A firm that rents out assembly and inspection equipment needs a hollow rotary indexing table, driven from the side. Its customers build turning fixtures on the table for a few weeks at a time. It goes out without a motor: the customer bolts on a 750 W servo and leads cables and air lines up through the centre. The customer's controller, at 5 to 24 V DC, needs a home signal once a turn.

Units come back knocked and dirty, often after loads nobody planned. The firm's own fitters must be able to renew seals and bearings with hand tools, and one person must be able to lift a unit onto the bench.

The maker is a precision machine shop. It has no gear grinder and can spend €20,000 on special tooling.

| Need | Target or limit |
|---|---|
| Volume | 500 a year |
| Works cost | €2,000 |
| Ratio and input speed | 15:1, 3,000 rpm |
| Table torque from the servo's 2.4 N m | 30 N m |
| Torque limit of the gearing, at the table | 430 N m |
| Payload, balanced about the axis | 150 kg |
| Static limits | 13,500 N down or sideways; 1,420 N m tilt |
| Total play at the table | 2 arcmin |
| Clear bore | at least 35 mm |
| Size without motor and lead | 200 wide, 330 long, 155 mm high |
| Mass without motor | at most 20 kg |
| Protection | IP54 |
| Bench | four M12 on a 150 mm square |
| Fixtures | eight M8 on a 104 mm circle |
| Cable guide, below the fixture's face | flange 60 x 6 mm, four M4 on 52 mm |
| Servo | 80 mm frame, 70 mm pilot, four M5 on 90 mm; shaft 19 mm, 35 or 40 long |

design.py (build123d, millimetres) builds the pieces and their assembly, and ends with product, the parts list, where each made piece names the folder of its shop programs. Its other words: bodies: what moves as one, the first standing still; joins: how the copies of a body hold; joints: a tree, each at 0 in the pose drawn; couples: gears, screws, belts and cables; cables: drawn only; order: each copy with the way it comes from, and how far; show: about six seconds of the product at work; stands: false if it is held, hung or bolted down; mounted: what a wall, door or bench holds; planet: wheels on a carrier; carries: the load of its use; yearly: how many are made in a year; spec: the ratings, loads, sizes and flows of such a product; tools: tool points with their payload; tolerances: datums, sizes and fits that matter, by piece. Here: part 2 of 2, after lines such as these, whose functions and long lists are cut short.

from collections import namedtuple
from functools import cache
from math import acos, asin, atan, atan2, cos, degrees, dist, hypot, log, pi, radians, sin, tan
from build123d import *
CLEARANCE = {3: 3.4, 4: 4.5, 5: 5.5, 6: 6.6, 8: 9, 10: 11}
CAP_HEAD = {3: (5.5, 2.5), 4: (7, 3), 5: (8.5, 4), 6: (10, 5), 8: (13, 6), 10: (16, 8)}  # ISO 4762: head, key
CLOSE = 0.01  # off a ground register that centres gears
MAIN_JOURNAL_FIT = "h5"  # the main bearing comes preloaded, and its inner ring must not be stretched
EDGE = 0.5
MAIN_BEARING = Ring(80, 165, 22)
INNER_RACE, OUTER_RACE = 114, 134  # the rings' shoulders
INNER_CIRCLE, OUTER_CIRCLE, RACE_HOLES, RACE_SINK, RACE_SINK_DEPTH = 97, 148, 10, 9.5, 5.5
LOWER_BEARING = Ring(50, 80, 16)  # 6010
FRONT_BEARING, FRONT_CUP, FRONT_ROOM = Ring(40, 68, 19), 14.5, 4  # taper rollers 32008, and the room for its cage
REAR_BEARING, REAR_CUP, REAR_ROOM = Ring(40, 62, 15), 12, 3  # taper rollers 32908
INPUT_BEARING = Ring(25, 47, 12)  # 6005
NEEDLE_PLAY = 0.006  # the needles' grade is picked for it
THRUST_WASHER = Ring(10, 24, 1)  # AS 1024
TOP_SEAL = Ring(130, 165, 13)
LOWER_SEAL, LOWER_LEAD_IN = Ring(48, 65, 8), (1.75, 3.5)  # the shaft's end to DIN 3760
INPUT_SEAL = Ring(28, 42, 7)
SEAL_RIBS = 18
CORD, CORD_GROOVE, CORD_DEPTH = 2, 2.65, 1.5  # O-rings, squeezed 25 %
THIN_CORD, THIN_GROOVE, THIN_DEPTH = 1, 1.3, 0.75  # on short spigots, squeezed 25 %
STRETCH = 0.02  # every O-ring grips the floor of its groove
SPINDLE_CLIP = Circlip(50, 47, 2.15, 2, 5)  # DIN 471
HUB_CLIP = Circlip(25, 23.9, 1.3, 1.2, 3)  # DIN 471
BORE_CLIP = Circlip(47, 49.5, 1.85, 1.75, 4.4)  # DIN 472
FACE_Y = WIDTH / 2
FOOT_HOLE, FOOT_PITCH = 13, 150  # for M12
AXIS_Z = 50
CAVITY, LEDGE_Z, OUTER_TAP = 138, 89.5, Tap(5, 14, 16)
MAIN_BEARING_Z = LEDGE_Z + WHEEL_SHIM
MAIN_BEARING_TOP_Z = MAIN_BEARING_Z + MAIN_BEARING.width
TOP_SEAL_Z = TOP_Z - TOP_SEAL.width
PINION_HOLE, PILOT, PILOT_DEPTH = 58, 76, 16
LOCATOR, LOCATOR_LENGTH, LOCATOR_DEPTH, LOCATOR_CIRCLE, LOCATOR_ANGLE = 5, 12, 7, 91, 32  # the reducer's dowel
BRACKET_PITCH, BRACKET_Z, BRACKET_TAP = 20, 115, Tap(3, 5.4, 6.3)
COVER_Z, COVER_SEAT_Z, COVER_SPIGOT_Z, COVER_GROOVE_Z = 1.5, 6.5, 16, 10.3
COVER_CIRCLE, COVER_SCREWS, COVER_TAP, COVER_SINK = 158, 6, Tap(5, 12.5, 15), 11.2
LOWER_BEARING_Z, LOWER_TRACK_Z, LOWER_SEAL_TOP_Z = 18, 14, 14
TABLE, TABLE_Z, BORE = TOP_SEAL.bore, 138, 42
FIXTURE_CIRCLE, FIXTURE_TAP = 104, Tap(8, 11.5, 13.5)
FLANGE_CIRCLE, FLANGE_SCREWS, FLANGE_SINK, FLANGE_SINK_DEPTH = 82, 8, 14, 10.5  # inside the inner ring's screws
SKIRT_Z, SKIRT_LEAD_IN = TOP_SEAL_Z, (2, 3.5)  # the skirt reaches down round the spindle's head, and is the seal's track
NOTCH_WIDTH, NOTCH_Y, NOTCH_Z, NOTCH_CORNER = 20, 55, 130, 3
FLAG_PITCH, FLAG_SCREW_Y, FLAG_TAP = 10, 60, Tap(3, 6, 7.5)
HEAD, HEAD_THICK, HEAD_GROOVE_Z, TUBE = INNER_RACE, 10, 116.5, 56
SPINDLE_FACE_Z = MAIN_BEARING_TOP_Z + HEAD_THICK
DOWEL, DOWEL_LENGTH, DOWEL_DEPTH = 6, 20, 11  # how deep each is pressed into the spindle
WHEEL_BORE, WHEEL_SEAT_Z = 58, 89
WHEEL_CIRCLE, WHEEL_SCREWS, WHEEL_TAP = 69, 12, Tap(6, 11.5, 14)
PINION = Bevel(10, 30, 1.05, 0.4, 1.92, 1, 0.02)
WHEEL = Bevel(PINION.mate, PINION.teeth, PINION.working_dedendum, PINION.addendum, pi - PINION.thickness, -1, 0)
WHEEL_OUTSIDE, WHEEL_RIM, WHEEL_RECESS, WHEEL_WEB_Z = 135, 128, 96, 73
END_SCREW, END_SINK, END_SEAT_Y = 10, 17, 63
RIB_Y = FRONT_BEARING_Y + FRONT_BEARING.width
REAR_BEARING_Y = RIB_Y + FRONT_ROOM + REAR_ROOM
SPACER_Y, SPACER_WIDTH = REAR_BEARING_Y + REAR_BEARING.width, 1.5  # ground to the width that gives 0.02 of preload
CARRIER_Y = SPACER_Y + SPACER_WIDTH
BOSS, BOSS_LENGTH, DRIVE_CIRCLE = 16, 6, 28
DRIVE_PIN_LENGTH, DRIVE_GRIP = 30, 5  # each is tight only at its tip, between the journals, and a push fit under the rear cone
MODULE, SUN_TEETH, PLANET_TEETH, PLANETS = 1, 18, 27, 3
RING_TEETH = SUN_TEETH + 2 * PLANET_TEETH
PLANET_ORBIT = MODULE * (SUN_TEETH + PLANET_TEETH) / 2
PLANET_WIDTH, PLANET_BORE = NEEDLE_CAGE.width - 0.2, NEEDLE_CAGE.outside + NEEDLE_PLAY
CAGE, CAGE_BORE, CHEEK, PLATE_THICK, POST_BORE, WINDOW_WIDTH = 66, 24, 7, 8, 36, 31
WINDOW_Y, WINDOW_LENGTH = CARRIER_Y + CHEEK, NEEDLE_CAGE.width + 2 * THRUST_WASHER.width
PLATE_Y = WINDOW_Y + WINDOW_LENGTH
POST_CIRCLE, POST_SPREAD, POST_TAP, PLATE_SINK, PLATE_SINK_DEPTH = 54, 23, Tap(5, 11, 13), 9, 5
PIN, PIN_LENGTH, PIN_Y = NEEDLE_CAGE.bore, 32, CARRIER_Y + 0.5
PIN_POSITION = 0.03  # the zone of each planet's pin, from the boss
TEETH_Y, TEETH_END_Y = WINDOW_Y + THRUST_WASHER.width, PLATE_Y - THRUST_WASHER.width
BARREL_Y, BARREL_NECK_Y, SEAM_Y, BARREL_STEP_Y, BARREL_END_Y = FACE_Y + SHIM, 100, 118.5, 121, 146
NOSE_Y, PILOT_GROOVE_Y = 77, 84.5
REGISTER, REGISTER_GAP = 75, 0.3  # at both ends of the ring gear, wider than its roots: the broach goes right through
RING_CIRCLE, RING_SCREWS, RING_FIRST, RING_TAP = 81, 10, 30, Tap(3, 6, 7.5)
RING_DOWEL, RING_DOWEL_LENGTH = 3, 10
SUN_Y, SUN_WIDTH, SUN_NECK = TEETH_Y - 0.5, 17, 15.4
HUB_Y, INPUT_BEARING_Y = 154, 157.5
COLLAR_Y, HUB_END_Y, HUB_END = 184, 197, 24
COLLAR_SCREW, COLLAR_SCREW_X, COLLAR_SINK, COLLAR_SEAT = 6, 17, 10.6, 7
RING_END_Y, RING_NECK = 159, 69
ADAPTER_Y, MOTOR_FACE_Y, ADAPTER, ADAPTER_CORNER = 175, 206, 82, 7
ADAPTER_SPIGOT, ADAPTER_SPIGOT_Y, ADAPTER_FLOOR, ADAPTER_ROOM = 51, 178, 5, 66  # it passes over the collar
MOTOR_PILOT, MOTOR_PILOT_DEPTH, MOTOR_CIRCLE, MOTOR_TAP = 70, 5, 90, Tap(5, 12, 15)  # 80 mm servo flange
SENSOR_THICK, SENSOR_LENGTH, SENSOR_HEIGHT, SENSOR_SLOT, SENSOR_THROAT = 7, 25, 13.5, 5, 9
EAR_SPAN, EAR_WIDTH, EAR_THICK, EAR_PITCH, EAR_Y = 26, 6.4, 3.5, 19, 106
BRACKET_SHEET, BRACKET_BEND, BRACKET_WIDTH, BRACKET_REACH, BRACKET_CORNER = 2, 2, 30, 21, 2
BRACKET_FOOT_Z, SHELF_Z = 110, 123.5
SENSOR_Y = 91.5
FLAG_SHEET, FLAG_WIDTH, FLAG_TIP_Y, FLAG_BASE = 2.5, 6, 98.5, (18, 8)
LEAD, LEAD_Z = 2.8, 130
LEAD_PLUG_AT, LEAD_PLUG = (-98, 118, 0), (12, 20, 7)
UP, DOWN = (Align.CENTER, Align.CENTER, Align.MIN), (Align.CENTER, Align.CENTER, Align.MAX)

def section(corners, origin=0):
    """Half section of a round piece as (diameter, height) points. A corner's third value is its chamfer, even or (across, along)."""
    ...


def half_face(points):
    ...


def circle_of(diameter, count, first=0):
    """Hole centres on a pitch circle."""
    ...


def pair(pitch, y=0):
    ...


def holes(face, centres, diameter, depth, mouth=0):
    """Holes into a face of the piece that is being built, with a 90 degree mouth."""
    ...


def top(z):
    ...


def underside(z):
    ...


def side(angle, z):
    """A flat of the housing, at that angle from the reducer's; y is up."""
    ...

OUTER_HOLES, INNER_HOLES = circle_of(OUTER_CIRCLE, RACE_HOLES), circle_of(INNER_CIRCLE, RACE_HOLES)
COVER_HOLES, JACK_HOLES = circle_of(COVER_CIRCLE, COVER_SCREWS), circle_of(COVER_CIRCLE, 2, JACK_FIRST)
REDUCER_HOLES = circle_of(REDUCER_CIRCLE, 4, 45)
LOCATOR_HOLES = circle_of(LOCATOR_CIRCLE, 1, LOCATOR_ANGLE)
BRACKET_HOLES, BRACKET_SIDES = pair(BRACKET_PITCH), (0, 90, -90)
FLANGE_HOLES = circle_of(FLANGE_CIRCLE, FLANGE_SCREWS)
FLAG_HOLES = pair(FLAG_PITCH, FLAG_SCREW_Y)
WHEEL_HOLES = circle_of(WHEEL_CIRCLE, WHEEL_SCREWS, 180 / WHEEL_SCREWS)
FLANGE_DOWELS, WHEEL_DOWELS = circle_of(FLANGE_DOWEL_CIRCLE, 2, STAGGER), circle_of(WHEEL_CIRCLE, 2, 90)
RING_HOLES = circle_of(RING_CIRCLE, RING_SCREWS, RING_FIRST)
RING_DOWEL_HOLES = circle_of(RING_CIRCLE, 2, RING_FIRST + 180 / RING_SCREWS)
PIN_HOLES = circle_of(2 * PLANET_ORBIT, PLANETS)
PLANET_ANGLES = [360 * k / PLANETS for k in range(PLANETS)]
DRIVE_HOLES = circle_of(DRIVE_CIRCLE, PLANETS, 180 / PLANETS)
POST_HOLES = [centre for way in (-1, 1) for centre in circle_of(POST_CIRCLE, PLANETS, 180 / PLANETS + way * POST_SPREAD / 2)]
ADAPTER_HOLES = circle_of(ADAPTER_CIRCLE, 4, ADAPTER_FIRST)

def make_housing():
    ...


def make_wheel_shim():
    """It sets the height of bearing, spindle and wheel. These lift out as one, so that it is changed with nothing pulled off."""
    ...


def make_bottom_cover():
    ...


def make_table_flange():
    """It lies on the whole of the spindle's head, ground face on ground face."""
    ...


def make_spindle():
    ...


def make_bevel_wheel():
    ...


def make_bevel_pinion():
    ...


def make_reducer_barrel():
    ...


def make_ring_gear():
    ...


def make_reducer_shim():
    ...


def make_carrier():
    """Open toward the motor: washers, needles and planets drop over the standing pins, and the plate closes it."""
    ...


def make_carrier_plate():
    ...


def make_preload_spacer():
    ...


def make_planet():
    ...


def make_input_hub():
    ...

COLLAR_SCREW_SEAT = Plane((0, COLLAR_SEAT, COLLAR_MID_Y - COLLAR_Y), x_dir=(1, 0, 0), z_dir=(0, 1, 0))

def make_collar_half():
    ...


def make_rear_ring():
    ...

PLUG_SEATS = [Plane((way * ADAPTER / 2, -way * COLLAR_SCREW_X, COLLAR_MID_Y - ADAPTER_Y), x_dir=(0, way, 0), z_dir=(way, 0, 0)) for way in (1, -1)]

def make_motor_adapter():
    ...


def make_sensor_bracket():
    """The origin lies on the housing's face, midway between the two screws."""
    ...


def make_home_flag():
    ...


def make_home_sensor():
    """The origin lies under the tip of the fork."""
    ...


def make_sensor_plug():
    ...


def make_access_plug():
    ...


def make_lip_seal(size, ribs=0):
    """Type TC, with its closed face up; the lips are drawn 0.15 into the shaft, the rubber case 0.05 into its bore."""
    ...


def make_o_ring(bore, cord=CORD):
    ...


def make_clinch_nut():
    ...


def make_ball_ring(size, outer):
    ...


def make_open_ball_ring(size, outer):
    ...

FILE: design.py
@cache
def make_crossed_ring(outer):
    """The outer ring is counterbored from above, the inner from below."""
    bore, outside, width = MAIN_BEARING
    middle, rollers = (INNER_RACE + OUTER_RACE) / 2, 6.5
    gap, flank = OUTER_RACE - 0.1 * (not outer), rollers - (OUTER_RACE - middle) / 2
    race = [(gap, width / 2 + flank), (gap + 2 * flank, width / 2), (gap, width / 2 - flank)]
    if outer:
        corners = [(outside, 0, 0.6), (outside, width, 0.6), (gap, width), *race, (gap, 0)]
    else:
        corners = [(bore, 0, 0.6), (bore, width, 0.6), (INNER_RACE, width), (INNER_RACE, width - 0.5), (gap, width - 0.5), *race, (gap, 0.5), (INNER_RACE, 0.5), (INNER_RACE, 0)]
    face, centres = (top(width), OUTER_HOLES) if outer else (underside(0), INNER_HOLES)
    with BuildPart() as ring:
        revolve(half_face(section(corners)), Axis.Z)
        holes(face, centres, CLEARANCE[OUTER_TAP.size], width)
        holes(face, centres, RACE_SINK, RACE_SINK_DEPTH)
    return ring.part


@cache
def make_taper_ring(size, cup_width, room, cup):
    """The cup's back face lies on z = 0, and the cage stands out past it; rollers and cage count to the cone"""
    bore, outside, width = size
    race = lambda z: outside - 3 - (cup_width - z) / 2
    rib, small_rib = bore + (outside - bore) / 2, bore + (outside - bore) / 4
    if cup:
        corners = [(race(0) + 0.1, 0), (outside, 0, 0.6), (outside, cup_width, 0.3), (race(cup_width) + 0.1, cup_width)]
    else:
        cage = [(small_rib + 2, 2), (small_rib + 2, 1.5 - room), (race(0) - 2.5, 1.5 - room), (race(0) - 2.5, 1)]
        corners = [(bore, 0, 0.6), (small_rib, 0), (small_rib, 2), *cage, (race(1), 1), (race(cup_width - 0.5), cup_width - 0.5), (rib, cup_width + 1), (rib, width), (bore, width, 0.6)]
    with BuildPart() as ring:
        revolve(half_face(section(corners)), Axis.Z)
    return ring.part


@cache
def make_plain_ring(bore, outside, width):
    with BuildPart() as ring:
        Cylinder(outside / 2, width, align=UP)
        holes(top(width), [(0, 0)], bore, width)
    return ring.part


@cache
def make_circlip(clip):
    way = 1 if clip.groove < clip.seat else -1
    middle = (clip.groove + way * clip.band) / 2
    with BuildPart() as ring:
        with BuildSketch():
            Circle(middle + clip.band / 2)
            Circle(middle - clip.band / 2, mode=Mode.SUBTRACT)
            Rectangle(clip.seat, clip.band, align=(Align.MIN, Align.CENTER), mode=Mode.SUBTRACT)
            with Locations(*circle_of(2 * middle, 1, degrees(clip.band / middle)), *circle_of(2 * middle, 1, -degrees(clip.band / middle))):
                Circle(clip.band / 4, mode=Mode.SUBTRACT)
        extrude(amount=clip.thick)
    return ring.part


@cache
def make_dowel(diameter, length):
    with BuildPart() as pin:
        Cylinder(diameter / 2, length, align=UP)
        chamfer(pin.edges().filter_by(GeomType.CIRCLE), min(diameter / 10, 0.6))
    return pin.part


@cache
def make_cap_screw(size, length):
    head, key = CAP_HEAD[size]
    with BuildPart() as screw:
        revolve(half_face(section([(0, -length), (size, -length, min(0.12 * size, 0.6)), (size, 0), (head, 0), (head, size, size / 10), (0, size)])), Axis.Z)
        with BuildSketch(top(size)):
            RegularPolygon(key / 2, 6, major_radius=False)
        extrude(amount=-0.55 * size, mode=Mode.SUBTRACT)
    return screw.part


@cache
def make_cover_screw():
    size, length = COVER_TAP.size, 16
    with BuildPart() as screw:
        revolve(half_face(section([(0, -length), (size, -length, EDGE), (size, (size - COVER_SINK) / 2), (COVER_SINK, 0), (0, 0)])), Axis.Z)
        with BuildSketch():
            RegularPolygon(1.5, 6, major_radius=False)
        extrude(amount=-2.2, mode=Mode.SUBTRACT)
    return screw.part


# ---------------------------------------------------------------- assembly


def at_height(z, flip=False):
    return (underside(z) if flip else top(z)).location


def at_station(y, flip=False):
    """On the input axis, with z toward the motor (or toward the table) and y up."""
    return side(0, AXIS_Z).offset(y - FACE_Y).location * Rot(0, 180 * flip, 0)


def spread(place, centres):
    return [place * Pos(*centre) for centre in centres]


def at_planets(y):
    return [at_station(y) * Rot(0, 0, angle) * Pos(PLANET_ORBIT, 0) for angle in PLANET_ANGLES]


COLLAR_PLACES = [at_station(COLLAR_Y) * Rot(0, 0, angle) for angle in (0, 180)]
DOWEL_PLACES = spread(at_height(SPINDLE_FACE_Z - DOWEL_DEPTH), FLANGE_DOWELS) + spread(at_height(WHEEL_SEAT_Z + DOWEL_DEPTH, flip=True), WHEEL_DOWELS)
REGISTER_RING_STATIONS = [SEAM_Y + EDGE + THIN_GROOVE / 2, BARREL_END_Y - EDGE - THIN_GROOVE / 2]
PLANET_Y = WINDOW_Y + (WINDOW_LENGTH - PLANET_WIDTH) / 2

if __name__ == "__main__":
    assembly = Compound(children=[
        at_height(0) * make_housing(),  # Housing-1
        at_height(LEDGE_Z) * make_wheel_shim(),  # Wheel shim-1
        at_height(MAIN_BEARING_Z) * make_crossed_ring(outer=True),  # Main bearing outer-1
        at_height(MAIN_BEARING_Z) * make_crossed_ring(outer=False),  # Main bearing inner-1
        *[p * make_cap_screw(5, 30) for p in spread(at_height(MAIN_BEARING_TOP_Z - RACE_SINK_DEPTH), OUTER_HOLES)],  # Outer race screw
        *[p * make_cap_screw(5, 25) for p in spread(at_height(MAIN_BEARING_Z + RACE_SINK_DEPTH, flip=True), INNER_HOLES)],  # Inner race screw
        at_height(TOP_SEAL_Z) * make_lip_seal(TOP_SEAL, SEAL_RIBS),  # Top seal-1
        at_height(SKIRT_Z) * make_table_flange(),  # Table flange-1
        *[p * make_cap_screw(6, 12) for p in spread(at_height(TABLE_Z - FLANGE_SINK_DEPTH), FLANGE_HOLES)],  # Flange screw
        at_height(COVER_Z) * make_spindle(),  # Spindle-1
        at_height(HEAD_GROOVE_Z + CORD_GROOVE / 2) * make_o_ring(HEAD - 2 * CORD_DEPTH),  # Spigot O-ring-1
        *[p * make_dowel(DOWEL, DOWEL_LENGTH) for p in DOWEL_PLACES],  # Dowel
        at_height(AXIS_Z) * make_bevel_wheel(),  # Bevel wheel-1
        *[p * make_cap_screw(6, 25) for p in spread(at_height(WHEEL_WEB_Z, flip=True), WHEEL_HOLES)],  # Wheel screw
        at_height(LOWER_BEARING_Z) * make_open_ball_ring(LOWER_BEARING, outer=True),  # Lower bearing outer-1
        at_height(LOWER_BEARING_Z) * make_open_ball_ring(LOWER_BEARING, outer=False),  # Lower bearing inner-1
        at_height(LOWER_BEARING_Z, flip=True) * make_circlip(SPINDLE_CLIP),  # Spindle circlip-1
        at_height(COVER_Z) * make_bottom_cover(),  # Bottom cover-1
        at_height(COVER_GROOVE_Z + CORD_GROOVE / 2) * make_o_ring(CAVITY - 2 * CORD_DEPTH),  # Cover O-ring-1
        at_height(LOWER_SEAL_TOP_Z, flip=True) * make_lip_seal(LOWER_SEAL),  # Lower seal-1
        *[p * make_cover_screw() for p in spread(at_height(COVER_Z, flip=True), COVER_HOLES)],  # Cover screw
        at_station(FACE_Y - LOCATOR_DEPTH) * Pos(LOCATOR_HOLES[0]) * make_dowel(LOCATOR, LOCATOR_LENGTH),  # Reducer dowel-1
        at_station(FACE_Y) * make_reducer_shim(),  # Reducer shim-1
        at_station(BARREL_Y) * make_reducer_barrel(),  # Reducer barrel-1
        at_station(PILOT_GROOVE_Y + CORD_GROOVE / 2) * make_o_ring(PILOT - 2 * CORD_DEPTH),  # Pilot O-ring-1
        *[p * make_cap_screw(6, 20) for p in spread(at_station(BARREL_NECK_Y), REDUCER_HOLES)],  # Reducer screw
        at_station(0) * make_bevel_pinion(),  # Bevel pinion-1
        *[p * make_dowel(DOWEL, DRIVE_PIN_LENGTH) for p in spread(at_station(WINDOW_Y - DRIVE_PIN_LENGTH), DRIVE_HOLES)],  # Drive pin
        at_station(END_SEAT_Y, flip=True) * make_cap_screw(10, 60),  # End screw-1
        at_station(RIB_Y, flip=True) * make_taper_ring(FRONT_BEARING, FRONT_CUP, FRONT_ROOM, cup=True),  # Front bearing cup-1
        at_station(RIB_Y, flip=True) * make_taper_ring(FRONT_BEARING, FRONT_CUP, FRONT_ROOM, cup=False),  # Front bearing cone-1
        at_station(REAR_BEARING_Y) * make_taper_ring(REAR_BEARING, REAR_CUP, REAR_ROOM, cup=True),  # Rear bearing cup-1
        at_station(REAR_BEARING_Y) * make_taper_ring(REAR_BEARING, REAR_CUP, REAR_ROOM, cup=False),  # Rear bearing cone-1
        at_station(SPACER_Y) * make_preload_spacer(),  # Preload spacer-1
        at_station(CARRIER_Y) * make_carrier(),  # Carrier-1
        *[p * make_planet() for p in at_planets(PLANET_Y)],  # Planet
        *[p * make_plain_ring(PIN + NEEDLE_PLAY / 2, PLANET_BORE - NEEDLE_PLAY / 2, PLANET_WIDTH) for p in at_planets(PLANET_Y)],  # Needle cage
        *[p * make_plain_ring(PIN + 0.1, *THRUST_WASHER[1:]) for p in at_planets(WINDOW_Y) + at_planets(TEETH_END_Y)],  # Thrust washer
        *[p * make_dowel(PIN, PIN_LENGTH) for p in at_planets(PIN_Y)],  # Planet pin
        at_station(PLATE_Y) * make_carrier_plate(),  # Carrier plate-1
        *[p * make_cap_screw(5, 12) for p in spread(at_station(PLATE_Y + PLATE_THICK - PLATE_SINK_DEPTH), POST_HOLES)],  # Plate screw
        at_station(SEAM_Y) * make_ring_gear(),  # Ring gear-1
        *[p * make_dowel(RING_DOWEL, RING_DOWEL_LENGTH) for p in spread(at_station(SEAM_Y - RING_DOWEL_LENGTH / 2), RING_DOWEL_HOLES)],  # Ring dowel
        at_station(SUN_Y) * make_input_hub(),  # Input hub-1
        at_station(INPUT_BEARING_Y) * make_ball_ring(INPUT_BEARING, outer=True),  # Input bearing outer-1
        at_station(INPUT_BEARING_Y) * make_ball_ring(INPUT_BEARING, outer=False),  # Input bearing inner-1
        at_station(INPUT_BEARING_Y, flip=True) * make_circlip(HUB_CLIP),  # Hub circlip-1
        at_station(INPUT_BEARING_Y, flip=True) * make_circlip(BORE_CLIP),  # Bore circlip-1
        at_station(ADAPTER_SPIGOT_Y - INPUT_SEAL.width) * make_lip_seal(INPUT_SEAL),  # Input seal-1
        at_station(BARREL_END_Y) * make_rear_ring(),  # Rear ring-1
        *[at_station(y) * make_o_ring(REGISTER - 2 * THIN_DEPTH, THIN_CORD) for y in REGISTER_RING_STATIONS],  # Register O-ring
        *[p * make_cap_screw(3, 45) for p in spread(at_station(RING_END_Y), RING_HOLES)],  # Ring screw
        *[p * make_collar_half() for p in COLLAR_PLACES],  # Collar half
        *[p * COLLAR_SCREW_SEAT.location * Pos(COLLAR_SCREW_X, 0) * make_cap_screw(COLLAR_SCREW, 16) for p in COLLAR_PLACES],  # Collar screw
        at_station(ADAPTER_Y) * make_motor_adapter(),  # Motor adapter-1
        *[p * make_cap_screw(4, 12) for p in spread(at_station(ADAPTER_Y + ADAPTER_FLOOR), ADAPTER_HOLES)],  # Adapter screw
        *[at_station(ADAPTER_Y) * seat.location * make_access_plug() for seat in PLUG_SEATS],  # Access plug
        Pos(0, FLAG_SCREW_Y, NOTCH_Z) * make_home_flag(),  # Home flag-1
        *[p * make_cap_screw(3, 6) for p in spread(at_height(NOTCH_Z + FLAG_SHEET), FLAG_HOLES)],  # Flag screw
        Pos(0, FACE_Y, BRACKET_Z) * make_sensor_bracket(),  # Sensor bracket-1
        *[p * make_clinch_nut() for p in spread(at_height(SHELF_Z - BRACKET_SHEET, flip=True), pair(EAR_PITCH, -EAR_Y))],  # Clinch nut
        *[p * make_cap_screw(3, 6) for p in spread(side(0, BRACKET_Z).offset(BRACKET_SHEET).location, BRACKET_HOLES)],  # Bracket screw
        Pos(0, SENSOR_Y, SHELF_Z) * make_home_sensor(),  # Home sensor-1
        *[p * make_cap_screw(3, 8) for p in spread(at_height(SHELF_Z + EAR_THICK), pair(EAR_PITCH, EAR_Y))],  # Sensor screw
        Pos(LEAD_PLUG_AT) * make_sensor_plug(),  # Sensor plug-1
    ])


# ---------------------------------------------------------------- product


def copies(name, count):
    return [f"{name}-{k + 1}" for k in range(count)]


def made(name, material, finish):
    return {name: {"folder": name.lower().replace(" ", "_"), "material": material, "finish": finish}}


def bearing(name, parts, catalogue, grams):
    return {f"{name} {part}": {"bought": catalogue, "material": "bearing steel 100Cr6", "finish": "steel", "grams": g} for part, g in zip(parts, grams)}


def lip_seal(size, grams):
    return {"bought": "rotary shaft lip seal TC {}x{}x{} FKM".format(*size), "material": "rubber FKM", "finish": "#6e3c2c rubber", "grams": grams}


def o_ring(floor, cord=CORD):
    """Named by its free size, and drawn as stretched."""
    return {"bought": f"ORING {round(floor * (1 - STRETCH))}x{cord:g}", "material": "rubber NBR"}


def hard_pin(catalogue, grams):
    return {"bought": catalogue, "material": "bearing steel 100Cr6", "finish": "steel", "grams": grams}


def black(catalogue, **more):
    return {"bought": catalogue, "finish": "blackened steel", **more}


def put(names, way, travel):
    return {"put": [names] if isinstance(names, str) else names, "from": way, "travel": travel}


def on_input_axis(y, x=0, z=0):
    return [-x, y, AXIS_Z + z]


def lead_hank(turn):
    """One turn of the coiled lead, which leans on the reducer; the turns lie side by side."""
    shift = turn * LEAD * 1.1
    return [
        ["frame", [-42 - shift, 204 + 2 * shift, 91 - shift], [0, 1, 0]], ["frame", [-62 - shift, 226 + shift, 54], [-0.45, 0.1, -0.9]],
        ["frame", [-88 - shift, 204, LEAD / 2], [0, -1, 0]], ["frame", [-69 - shift, 180, 38], [0.45, -0.1, 0.9]]]


# The 42CrMo4 is bought quenched and tempered, the 301 full hard.
ALUMINIUM, ALLOY, GEAR_STEEL, STAINLESS = "aluminium 6061-T6", "alloy steel 42CrMo4", "case-hardening steel 16MnCr5", "stainless steel 304"
ANODISED = "#1e1f24 anodised"
ABOVE, BELOW, MOTOR_SIDE, TABLE_SIDE = [0, 0, 1], [0, 0, -1], [0, 1, 0], [0, -1, 0]
CARRIER_RATIO, BEVEL_RATIO = SUN_TEETH / (SUN_TEETH + RING_TEETH), PINION.teeth / WHEEL.teeth
INPUT_PER_TURN = 360 / (CARRIER_RATIO * BEVEL_RATIO)

product = {
    "name": "Right-angle hollow rotary table, size 180, 15:1",
    "yearly": 500,
    "pieces": {
        **made("Housing", ALUMINIUM, ANODISED),
        **made("Bottom cover", ALUMINIUM, ANODISED),
        **made("Rear ring", ALUMINIUM, ANODISED),
        **made("Motor adapter", ALUMINIUM, ANODISED),  # its motor face and pilot are masked and stay bare
        **made("Table flange", ALLOY, "#e6e6e6 polished steel"),
        **made("Spindle", ALLOY, "steel"),
        **made("Bevel wheel", GEAR_STEEL, "steel"),
        **made("Bevel pinion", GEAR_STEEL, "steel"),
        **made("Wheel shim", "spring steel", "steel"),
        **made("Reducer shim", STAINLESS, "stainless steel"),
        **made("Reducer barrel", ALLOY, "nickel"),
        **made("Ring gear", ALLOY, "nickel"),
        **made("Carrier", ALLOY, "steel"),
        **made("Carrier plate", ALLOY, "steel"),
        **made("Preload spacer", "steel C45", "steel"),
        **made("Planet", GEAR_STEEL, "steel"),
        **made("Input hub", GEAR_STEEL, "steel"),
        **made("Collar half", ALLOY, "#7a706e phosphated steel"),
        **made("Sensor bracket", "mild steel S235", "zinc steel"),
        **made("Home flag", "stainless spring steel 301", "stainless steel"),
        **bearing("Main bearing", ("outer", "inner"), "crossed roller bearing with mounting holes CRBF8022AD 80x165x22, sealed", (1350, 1250)),
        **bearing("Lower bearing", ("outer", "inner"), "ball bearing 6010 50x80x16", (170, 90)),
        **bearing("Front bearing", ("cup", "cone"), "taper roller bearing 32008 40x68x19", (90, 185)),
        **bearing("Rear bearing", ("cup", "cone"), "taper roller bearing 32908 40x62x15", (55, 105)),
        "Input bearing outer": {"bought": "BEARING 6005"},
        "Input bearing inner": {"bought": "BEARING 6005"},
        "Needle cage": {"bought": "needle roller cage K10x13x16", "material": "bearing steel 100Cr6", "finish": "steel", "grams": 3},
        "Thrust washer": {"bought": "hardened thrust washer AS1024", "material": "spring steel", "finish": "steel", "grams": 3},
        "Planet pin": hard_pin(f"bearing roller {PIN}x{PIN_LENGTH} h5, 60 HRC, ground", 20),
        "Drive pin": hard_pin(f"hardened dowel pin ISO 8734 {DOWEL}x{DRIVE_PIN_LENGTH}", 6.6),
        "Dowel": hard_pin(f"hardened dowel pin ISO 8734 {DOWEL}x{DOWEL_LENGTH}", 4.4),
        "Ring dowel": hard_pin(f"hardened dowel pin ISO 8734 {RING_DOWEL}x{RING_DOWEL_LENGTH}", 0.55),
        "Reducer dowel": {"bought": f"ISO2338 {LOCATOR}x{LOCATOR_LENGTH}"},
        "Clinch nut": {"bought": "CLINCH M3"},
        "Top seal": lip_seal(TOP_SEAL, 170),
        "Lower seal": lip_seal(LOWER_SEAL, 22),
        "Input seal": lip_seal(INPUT_SEAL, 10),
        "Cover O-ring": o_ring(CAVITY - 2 * CORD_DEPTH),
        "Pilot O-ring": o_ring(PILOT - 2 * CORD_DEPTH),
        "Register O-ring": o_ring(REGISTER - 2 * THIN_DEPTH, THIN_CORD),
        "Spigot O-ring": o_ring(HEAD - 2 * CORD_DEPTH),
        "Spindle circlip": black("circlip DIN 471 50x2", material="spring steel", grams=10, flexible=True),
        "Hub circlip": black("circlip DIN 471 25x1.2", material="spring steel", grams=2, flexible=True),
        "Bore circlip": black("circlip DIN 472 47x1.75", material="spring steel", grams=6, flexible=True),
        "Access plug": {"bought": "push-in hole plug 15 mm", "material": "TPE", "finish": "black plastic", "grams": 0.7},
        "Home sensor": {"bought": "slotted optical sensor, T type, 5 mm slot, 5-24 V DC 20 mA, NPN, with lead", "material": "PBT-GF30", "finish": "black plastic", "grams": 20},
        "Sensor plug": {"bought": "keyed 4-way cable plug", "material": "PA6", "finish": "black plastic", "grams": 2},
        # Cap screws are grade 12.9. All but the collar's go in with medium threadlocker; neither it nor the grease is a piece here
        "Outer race screw": black("ISO4762 M5x30"),
        "Inner race screw": black("ISO4762 M5x25"),
        "Flange screw": black("ISO4762 M6x12"),
        "Wheel screw": black("ISO4762 M6x25"),
        "Plate screw": black("ISO4762 M5x12"),
        "Cover screw": black("ISO10642 M5x16"),
        "Reducer screw": black("ISO4762 M6x20"),
        "End screw": black("ISO4762 M10x60"),
        "Ring screw": black("ISO4762 M3x45"),
        "Collar screw": black("ISO4762 M6x16"),
        "Adapter screw": black("ISO4762 M4x12"),
        "Flag screw": black("ISO4762 M3x6"),
        "Bracket screw": black("ISO4762 M3x6"),
        "Sensor screw": black("ISO4762 M3x8"),
    },
    "bodies": {
        "frame": ["Housing-1"],
        "table": [
            "Table flange-1", "Spindle-1", "Bevel wheel-1", "Main bearing inner-1", "Lower bearing inner-1", "Spindle circlip-1", "Home flag-1", "Spigot O-ring-1",
            *copies("Dowel", 4), *copies("Inner race screw", RACE_HOLES), *copies("Flange screw", FLANGE_SCREWS), *copies("Wheel screw", WHEEL_SCREWS), *copies("Flag screw", 2)],
        "carrier": [
            "Carrier-1", "Carrier plate-1", "Bevel pinion-1", "End screw-1", "Front bearing cone-1", "Rear bearing cone-1", "Preload spacer-1",
            *copies("Drive pin", PLANETS), *copies("Plate screw", len(POST_HOLES)),
            *copies("Planet pin", PLANETS), *copies("Needle cage", PLANETS), *copies("Thrust washer", 2 * PLANETS)],
        **{f"planet {k + 1}": [f"Planet-{k + 1}"] for k in range(PLANETS)},
        "input": ["Input hub-1", "Input bearing inner-1", "Hub circlip-1", *copies("Collar half", 2), *copies("Collar screw", 2)],
    },

    "joins": [
        ["Lower bearing inner-1", "Spindle-1", "press"],
        ["Front bearing cone-1", "Bevel pinion-1", "press"], ["Rear bearing cone-1", "Bevel pinion-1", "press"],
        ["Front bearing cup-1", "Reducer barrel-1", "press"], ["Rear bearing cup-1", "Reducer barrel-1", "press"],
        ["Input bearing inner-1", "Input hub-1", "press"], ["Reducer dowel-1", "Housing-1", "press"],
        ["Top seal-1", "Housing-1", "press"], ["Lower seal-1", "Bottom cover-1", "press"], ["Input seal-1", "Rear ring-1", "press"],
        *[[nut, "Sensor bracket-1", "press"] for nut in copies("Clinch nut", 2)],  # clinched: the sheet flows into the nut's undercut
        *[[dowel, "Spindle-1", "press"] for dowel in copies("Dowel", 4)],
        *[[dowel, "Reducer barrel-1", "press"] for dowel in copies("Ring dowel", 2)],
        *[[pin, "Bevel pinion-1", "press"] for pin in copies("Drive pin", PLANETS)],
        *[[pin, "Carrier-1", "press"] for pin in copies("Planet pin", PLANETS)],
        *[[plug, "Motor adapter-1", "press"] for plug in copies("Access plug", 2)],
        *[[half, "Input hub-1", "clamp"] for half in copies("Collar half", 2)],
    ],
    "tolerances": {
        "Spindle": {"features": [{"at": [MAIN_BEARING.bore / 2, 0, MAIN_BEARING_TOP_Z - MAIN_BEARING.width / 4 - COVER_Z], "size": MAIN_JOURNAL_FIT}]},
        "Carrier": {
            "datums": [[POST_BORE / 2, 0, 0], [(BOSS - CLOSE) / 2, 0, -BOSS_LENGTH / 2]],
            "features": [{"at": [(BOSS - CLOSE) / 2, 0, -BOSS_LENGTH / 2], "size": "h6"}, *[{"at": [*centre, CHEEK / 2], "position": PIN_POSITION} for centre in PIN_HOLES]]},
        # The bare carrier is screwed to the ground pinion, the drive pins' holes are reamed through both, and the two are marked as a pair.
        "together": [["Bevel pinion", "Carrier"]],
    },
    # Sold without a motor: the user's servo turns the input, and all joints are endless.
    "joints": [
        {"name": "input", "type": "hinge", "on": "frame", "moves": "input", "at": on_input_axis(INPUT_BEARING_Y + INPUT_BEARING.width / 2), "axis": MOTOR_SIDE},
        {"name": "carrier", "type": "hinge", "on": "frame", "moves": "carrier", "at": on_input_axis(RIB_Y), "axis": MOTOR_SIDE},
        *[{"name": f"planet {k + 1}", "type": "hinge", "on": "carrier", "moves": f"planet {k + 1}", "at": on_input_axis(WINDOW_Y + WINDOW_LENGTH / 2, *centre), "axis": MOTOR_SIDE} for k, centre in enumerate(PIN_HOLES)],
        {"name": "table", "type": "hinge", "on": "frame", "moves": "table", "at": [0, 0, MAIN_BEARING_Z + MAIN_BEARING.width / 2], "axis": ABOVE},
    ],
    "couples": [
        # The sun drives the carrier through all three planets, which roll in the ring gear; one pair is named
        {"follows": "carrier", "drive": "input", "ratio": CARRIER_RATIO, "between": ["Planet-1", "Input hub-1"], "planet": True},
        *[{"follows": f"planet {k + 1}", "drive": "input", "ratio": (CARRIER_RATIO - 1) * SUN_TEETH / PLANET_TEETH, "between": [f"Planet-{k + 1}", "Input hub-1"], "planet": True} for k in range(PLANETS)],
        {"follows": "table", "drive": "carrier", "ratio": -BEVEL_RATIO, "between": ["Bevel wheel-1", "Bevel pinion-1"]},
    ],
    "tools": [{"on": "Table flange-1", "at": [0, 0, TABLE_Z], "payload_kg": 150}],
    # One rail: 5 to 24 V DC, 20 mA, from the host controller, feeds the home sensor through its four-core lead
    # (plus, minus and two open-collector outputs to the controller's home input). Motor, brake and stop circuit are the host's.
    "cables": [{"d": LEAD, "finish": "black rubber", "through": [
        ["frame", [0, SENSOR_Y + SENSOR_LENGTH + 3, LEAD_Z], MOTOR_SIDE], ["frame", [-14, 132, 128], [-1, 0, -0.15]],
        ["frame", [-74, 125, 105], [-0.8, 0, -0.6]], ["frame", [-92, 143, 55], [0.1, 0.55, -0.8]], ["frame", [-63, 173, 53], [0.55, 0.35, 0.75]],
        *lead_hank(0), *lead_hank(1), *lead_hank(2)[:3],
        ["frame", [LEAD_PLUG_AT[0], LEAD_PLUG_AT[1] + LEAD_PLUG[1] / 2, LEAD_PLUG[2] / 2], TABLE_SIDE]]}],
    "order": [
        {"group": "carrier", "steps": [
            {"put": ["Carrier-1"]},
            put(copies("Planet pin", PLANETS), MOTOR_SIDE, 35),
            put(copies("Thrust washer", PLANETS), MOTOR_SIDE, 35),
            put(copies("Needle cage", PLANETS), MOTOR_SIDE, 35),
            put(copies("Planet", PLANETS), MOTOR_SIDE, 35),
            put(copies("Thrust washer", 2 * PLANETS)[PLANETS:], MOTOR_SIDE, 20),
            put("Carrier plate-1", MOTOR_SIDE, 20),
            put(copies("Plate screw", len(POST_HOLES)), MOTOR_SIDE, 25)]},
        {"group": "pinion", "steps": [
            {"put": ["Bevel pinion-1"]},
            put(copies("Drive pin", PLANETS), MOTOR_SIDE, 35),
            put(["Front bearing cone-1", "Front bearing cup-1"], MOTOR_SIDE, 55)]},
        {"group": "input", "steps": [
            {"put": ["Rear ring-1"]},
            put(["Input bearing outer-1", "Input bearing inner-1"], TABLE_SIDE, 35),
            put("Bore circlip-1", TABLE_SIDE, 20),
            put("Input seal-1", MOTOR_SIDE, 15),
            put("Input hub-1", MOTOR_SIDE, 60),
            put("Hub circlip-1", TABLE_SIDE, 40),
            put("Register O-ring-2", TABLE_SIDE, 25)]},
        {"group": "reducer", "steps": [
            {"put": ["Reducer barrel-1"]},
            put(copies("Ring dowel", 2), MOTOR_SIDE, 15),
            put("@pinion", TABLE_SIDE, 55),
            put(["Rear bearing cone-1", "Rear bearing cup-1"], MOTOR_SIDE, 35),
            put("Preload spacer-1", MOTOR_SIDE, 15),
            put("@carrier", MOTOR_SIDE, 20),
            put("End screw-1", TABLE_SIDE, 80),
            put("Register O-ring-1", MOTOR_SIDE, 35),
            put("Ring gear-1", MOTOR_SIDE, 35),
            put("@input", MOTOR_SIDE, 30),
            put(copies("Ring screw", RING_SCREWS), MOTOR_SIDE, 50),
            put("Reducer shim-1", TABLE_SIDE, 50),
            put("Pilot O-ring-1", TABLE_SIDE, 45)]},
        {"group": "spindle", "steps": [
            {"put": ["Spindle-1"]},
            put(copies("Dowel", 2), ABOVE, 20),
            put(copies("Dowel", 4)[2:], BELOW, 105),
            put(["Main bearing inner-1", "Main bearing outer-1"], BELOW, 115),
            put(copies("Inner race screw", RACE_HOLES), BELOW, 40),
            put("Bevel wheel-1", BELOW, 90),
            put(copies("Wheel screw", WHEEL_SCREWS), BELOW, 105),
            put(["Lower bearing inner-1", "Lower bearing outer-1"], BELOW, 35),
            put("Spindle circlip-1", BELOW, 20),
            put("Spigot O-ring-1", ABOVE, 20)]},
        {"group": "cover", "steps": [{"put": ["Bottom cover-1"]}, put("Lower seal-1", BELOW, 15), put("Cover O-ring-1", ABOVE, 30)]},
        {"group": "bracket", "steps": [{"put": ["Sensor bracket-1"]}, put(copies("Clinch nut", 2), BELOW, 15)]},
        {"put": ["Housing-1"]},
        put("Reducer dowel-1", MOTOR_SIDE, 15),
        put("@reducer", MOTOR_SIDE, 50),
        put(copies("Reducer screw", 4), MOTOR_SIDE, 100),
        put("Wheel shim-1", ABOVE, 40),
        put("@spindle", ABOVE, 130),
        put(copies("Outer race screw", RACE_HOLES), ABOVE, 55),  # the backlash is read here, before the seal covers them
        put("Top seal-1", ABOVE, 20),
        put("Table flange-1", ABOVE, 25),
        put(copies("Flange screw", FLANGE_SCREWS), ABOVE, 50),
        put("@cover", BELOW, 35),
        put(copies("Cover screw", COVER_SCREWS), BELOW, 25),
        put("Collar half-1", ABOVE, 25),
        put("Collar half-2", BELOW, 25),
        put("Collar screw-1", ABOVE, 25),  # both left slack; the user tightens them on the motor's shaft, through the plugs' holes
        put("Collar screw-2", BELOW, 25),
        put("Motor adapter-1", MOTOR_SIDE, 30),
        put(copies("Adapter screw", 4), MOTOR_SIDE, 45),
        put("Access plug-1", [-1, 0, 0], 15),
        put("Access plug-2", [1, 0, 0], 15),
        put("Home flag-1", ABOVE, 15),
        put(copies("Flag screw", 2), ABOVE, 20),
        put("@bracket", MOTOR_SIDE, 20),
        put(copies("Bracket screw", 2), MOTOR_SIDE, 35),
        put("Home sensor-1", MOTOR_SIDE, 30),
        put(copies("Sensor screw", 2), ABOVE, 20),
        put("Sensor plug-1", ABOVE, 20),
    ],
    "show": [
        {"move": {"input": INPUT_PER_TURN / 4}, "seconds": 1.5},
        {"move": {"input": INPUT_PER_TURN / 2}, "seconds": 1.5},
        {"move": {"input": INPUT_PER_TURN}, "seconds": 3},
    ],
    "stands": False,
    "mounted": ["Housing-1"],
    "carries": [{"on": ["Table flange-1"], "newtons": 13500}],
    "spec": {
        "grams": 17000,
        "size": [None, None, TABLE_Z],
        "ip": 54,
        "volts": 24,
        "mates": [["Motor adapter-1", f"PCD {MOTOR_CIRCLE}"], ["Table flange-1", f"PCD {FIXTURE_CIRCLE}"], ["Housing-1", f"holes {FOOT_PITCH}"]],
        "loads": [  # the first three are static limits
            {"on": "Table flange-1", "newtons": 13500, "way": BELOW, "at": [0, 0, TABLE_Z]},
            {"on": "Table flange-1", "newtons": 13500, "way": [1, 0, 0], "at": [0, 0, TABLE_Z]},
            {"on": "Table flange-1", "newtons": 13500, "way": [0, 1, 0], "at": [0, 0, MAIN_BEARING_Z + MAIN_BEARING.width / 2 + 105]},  # on a fixture: 1420 N m of tilt
            {"joint": "table", "newton_metres": 430},  # the gearing's limit, 30 N m at the input
        ],
        # With the user's 750 W servo: 2.4 N m in gives 34 N m after the gears, of which seals and bearings keep 4.
        "work": [{"drive": "input", "by": "motor", "out": "table", "travel": 360 * CARRIER_RATIO * BEVEL_RATIO, "newtons": 30000, "rated": 2400}],
    },
}
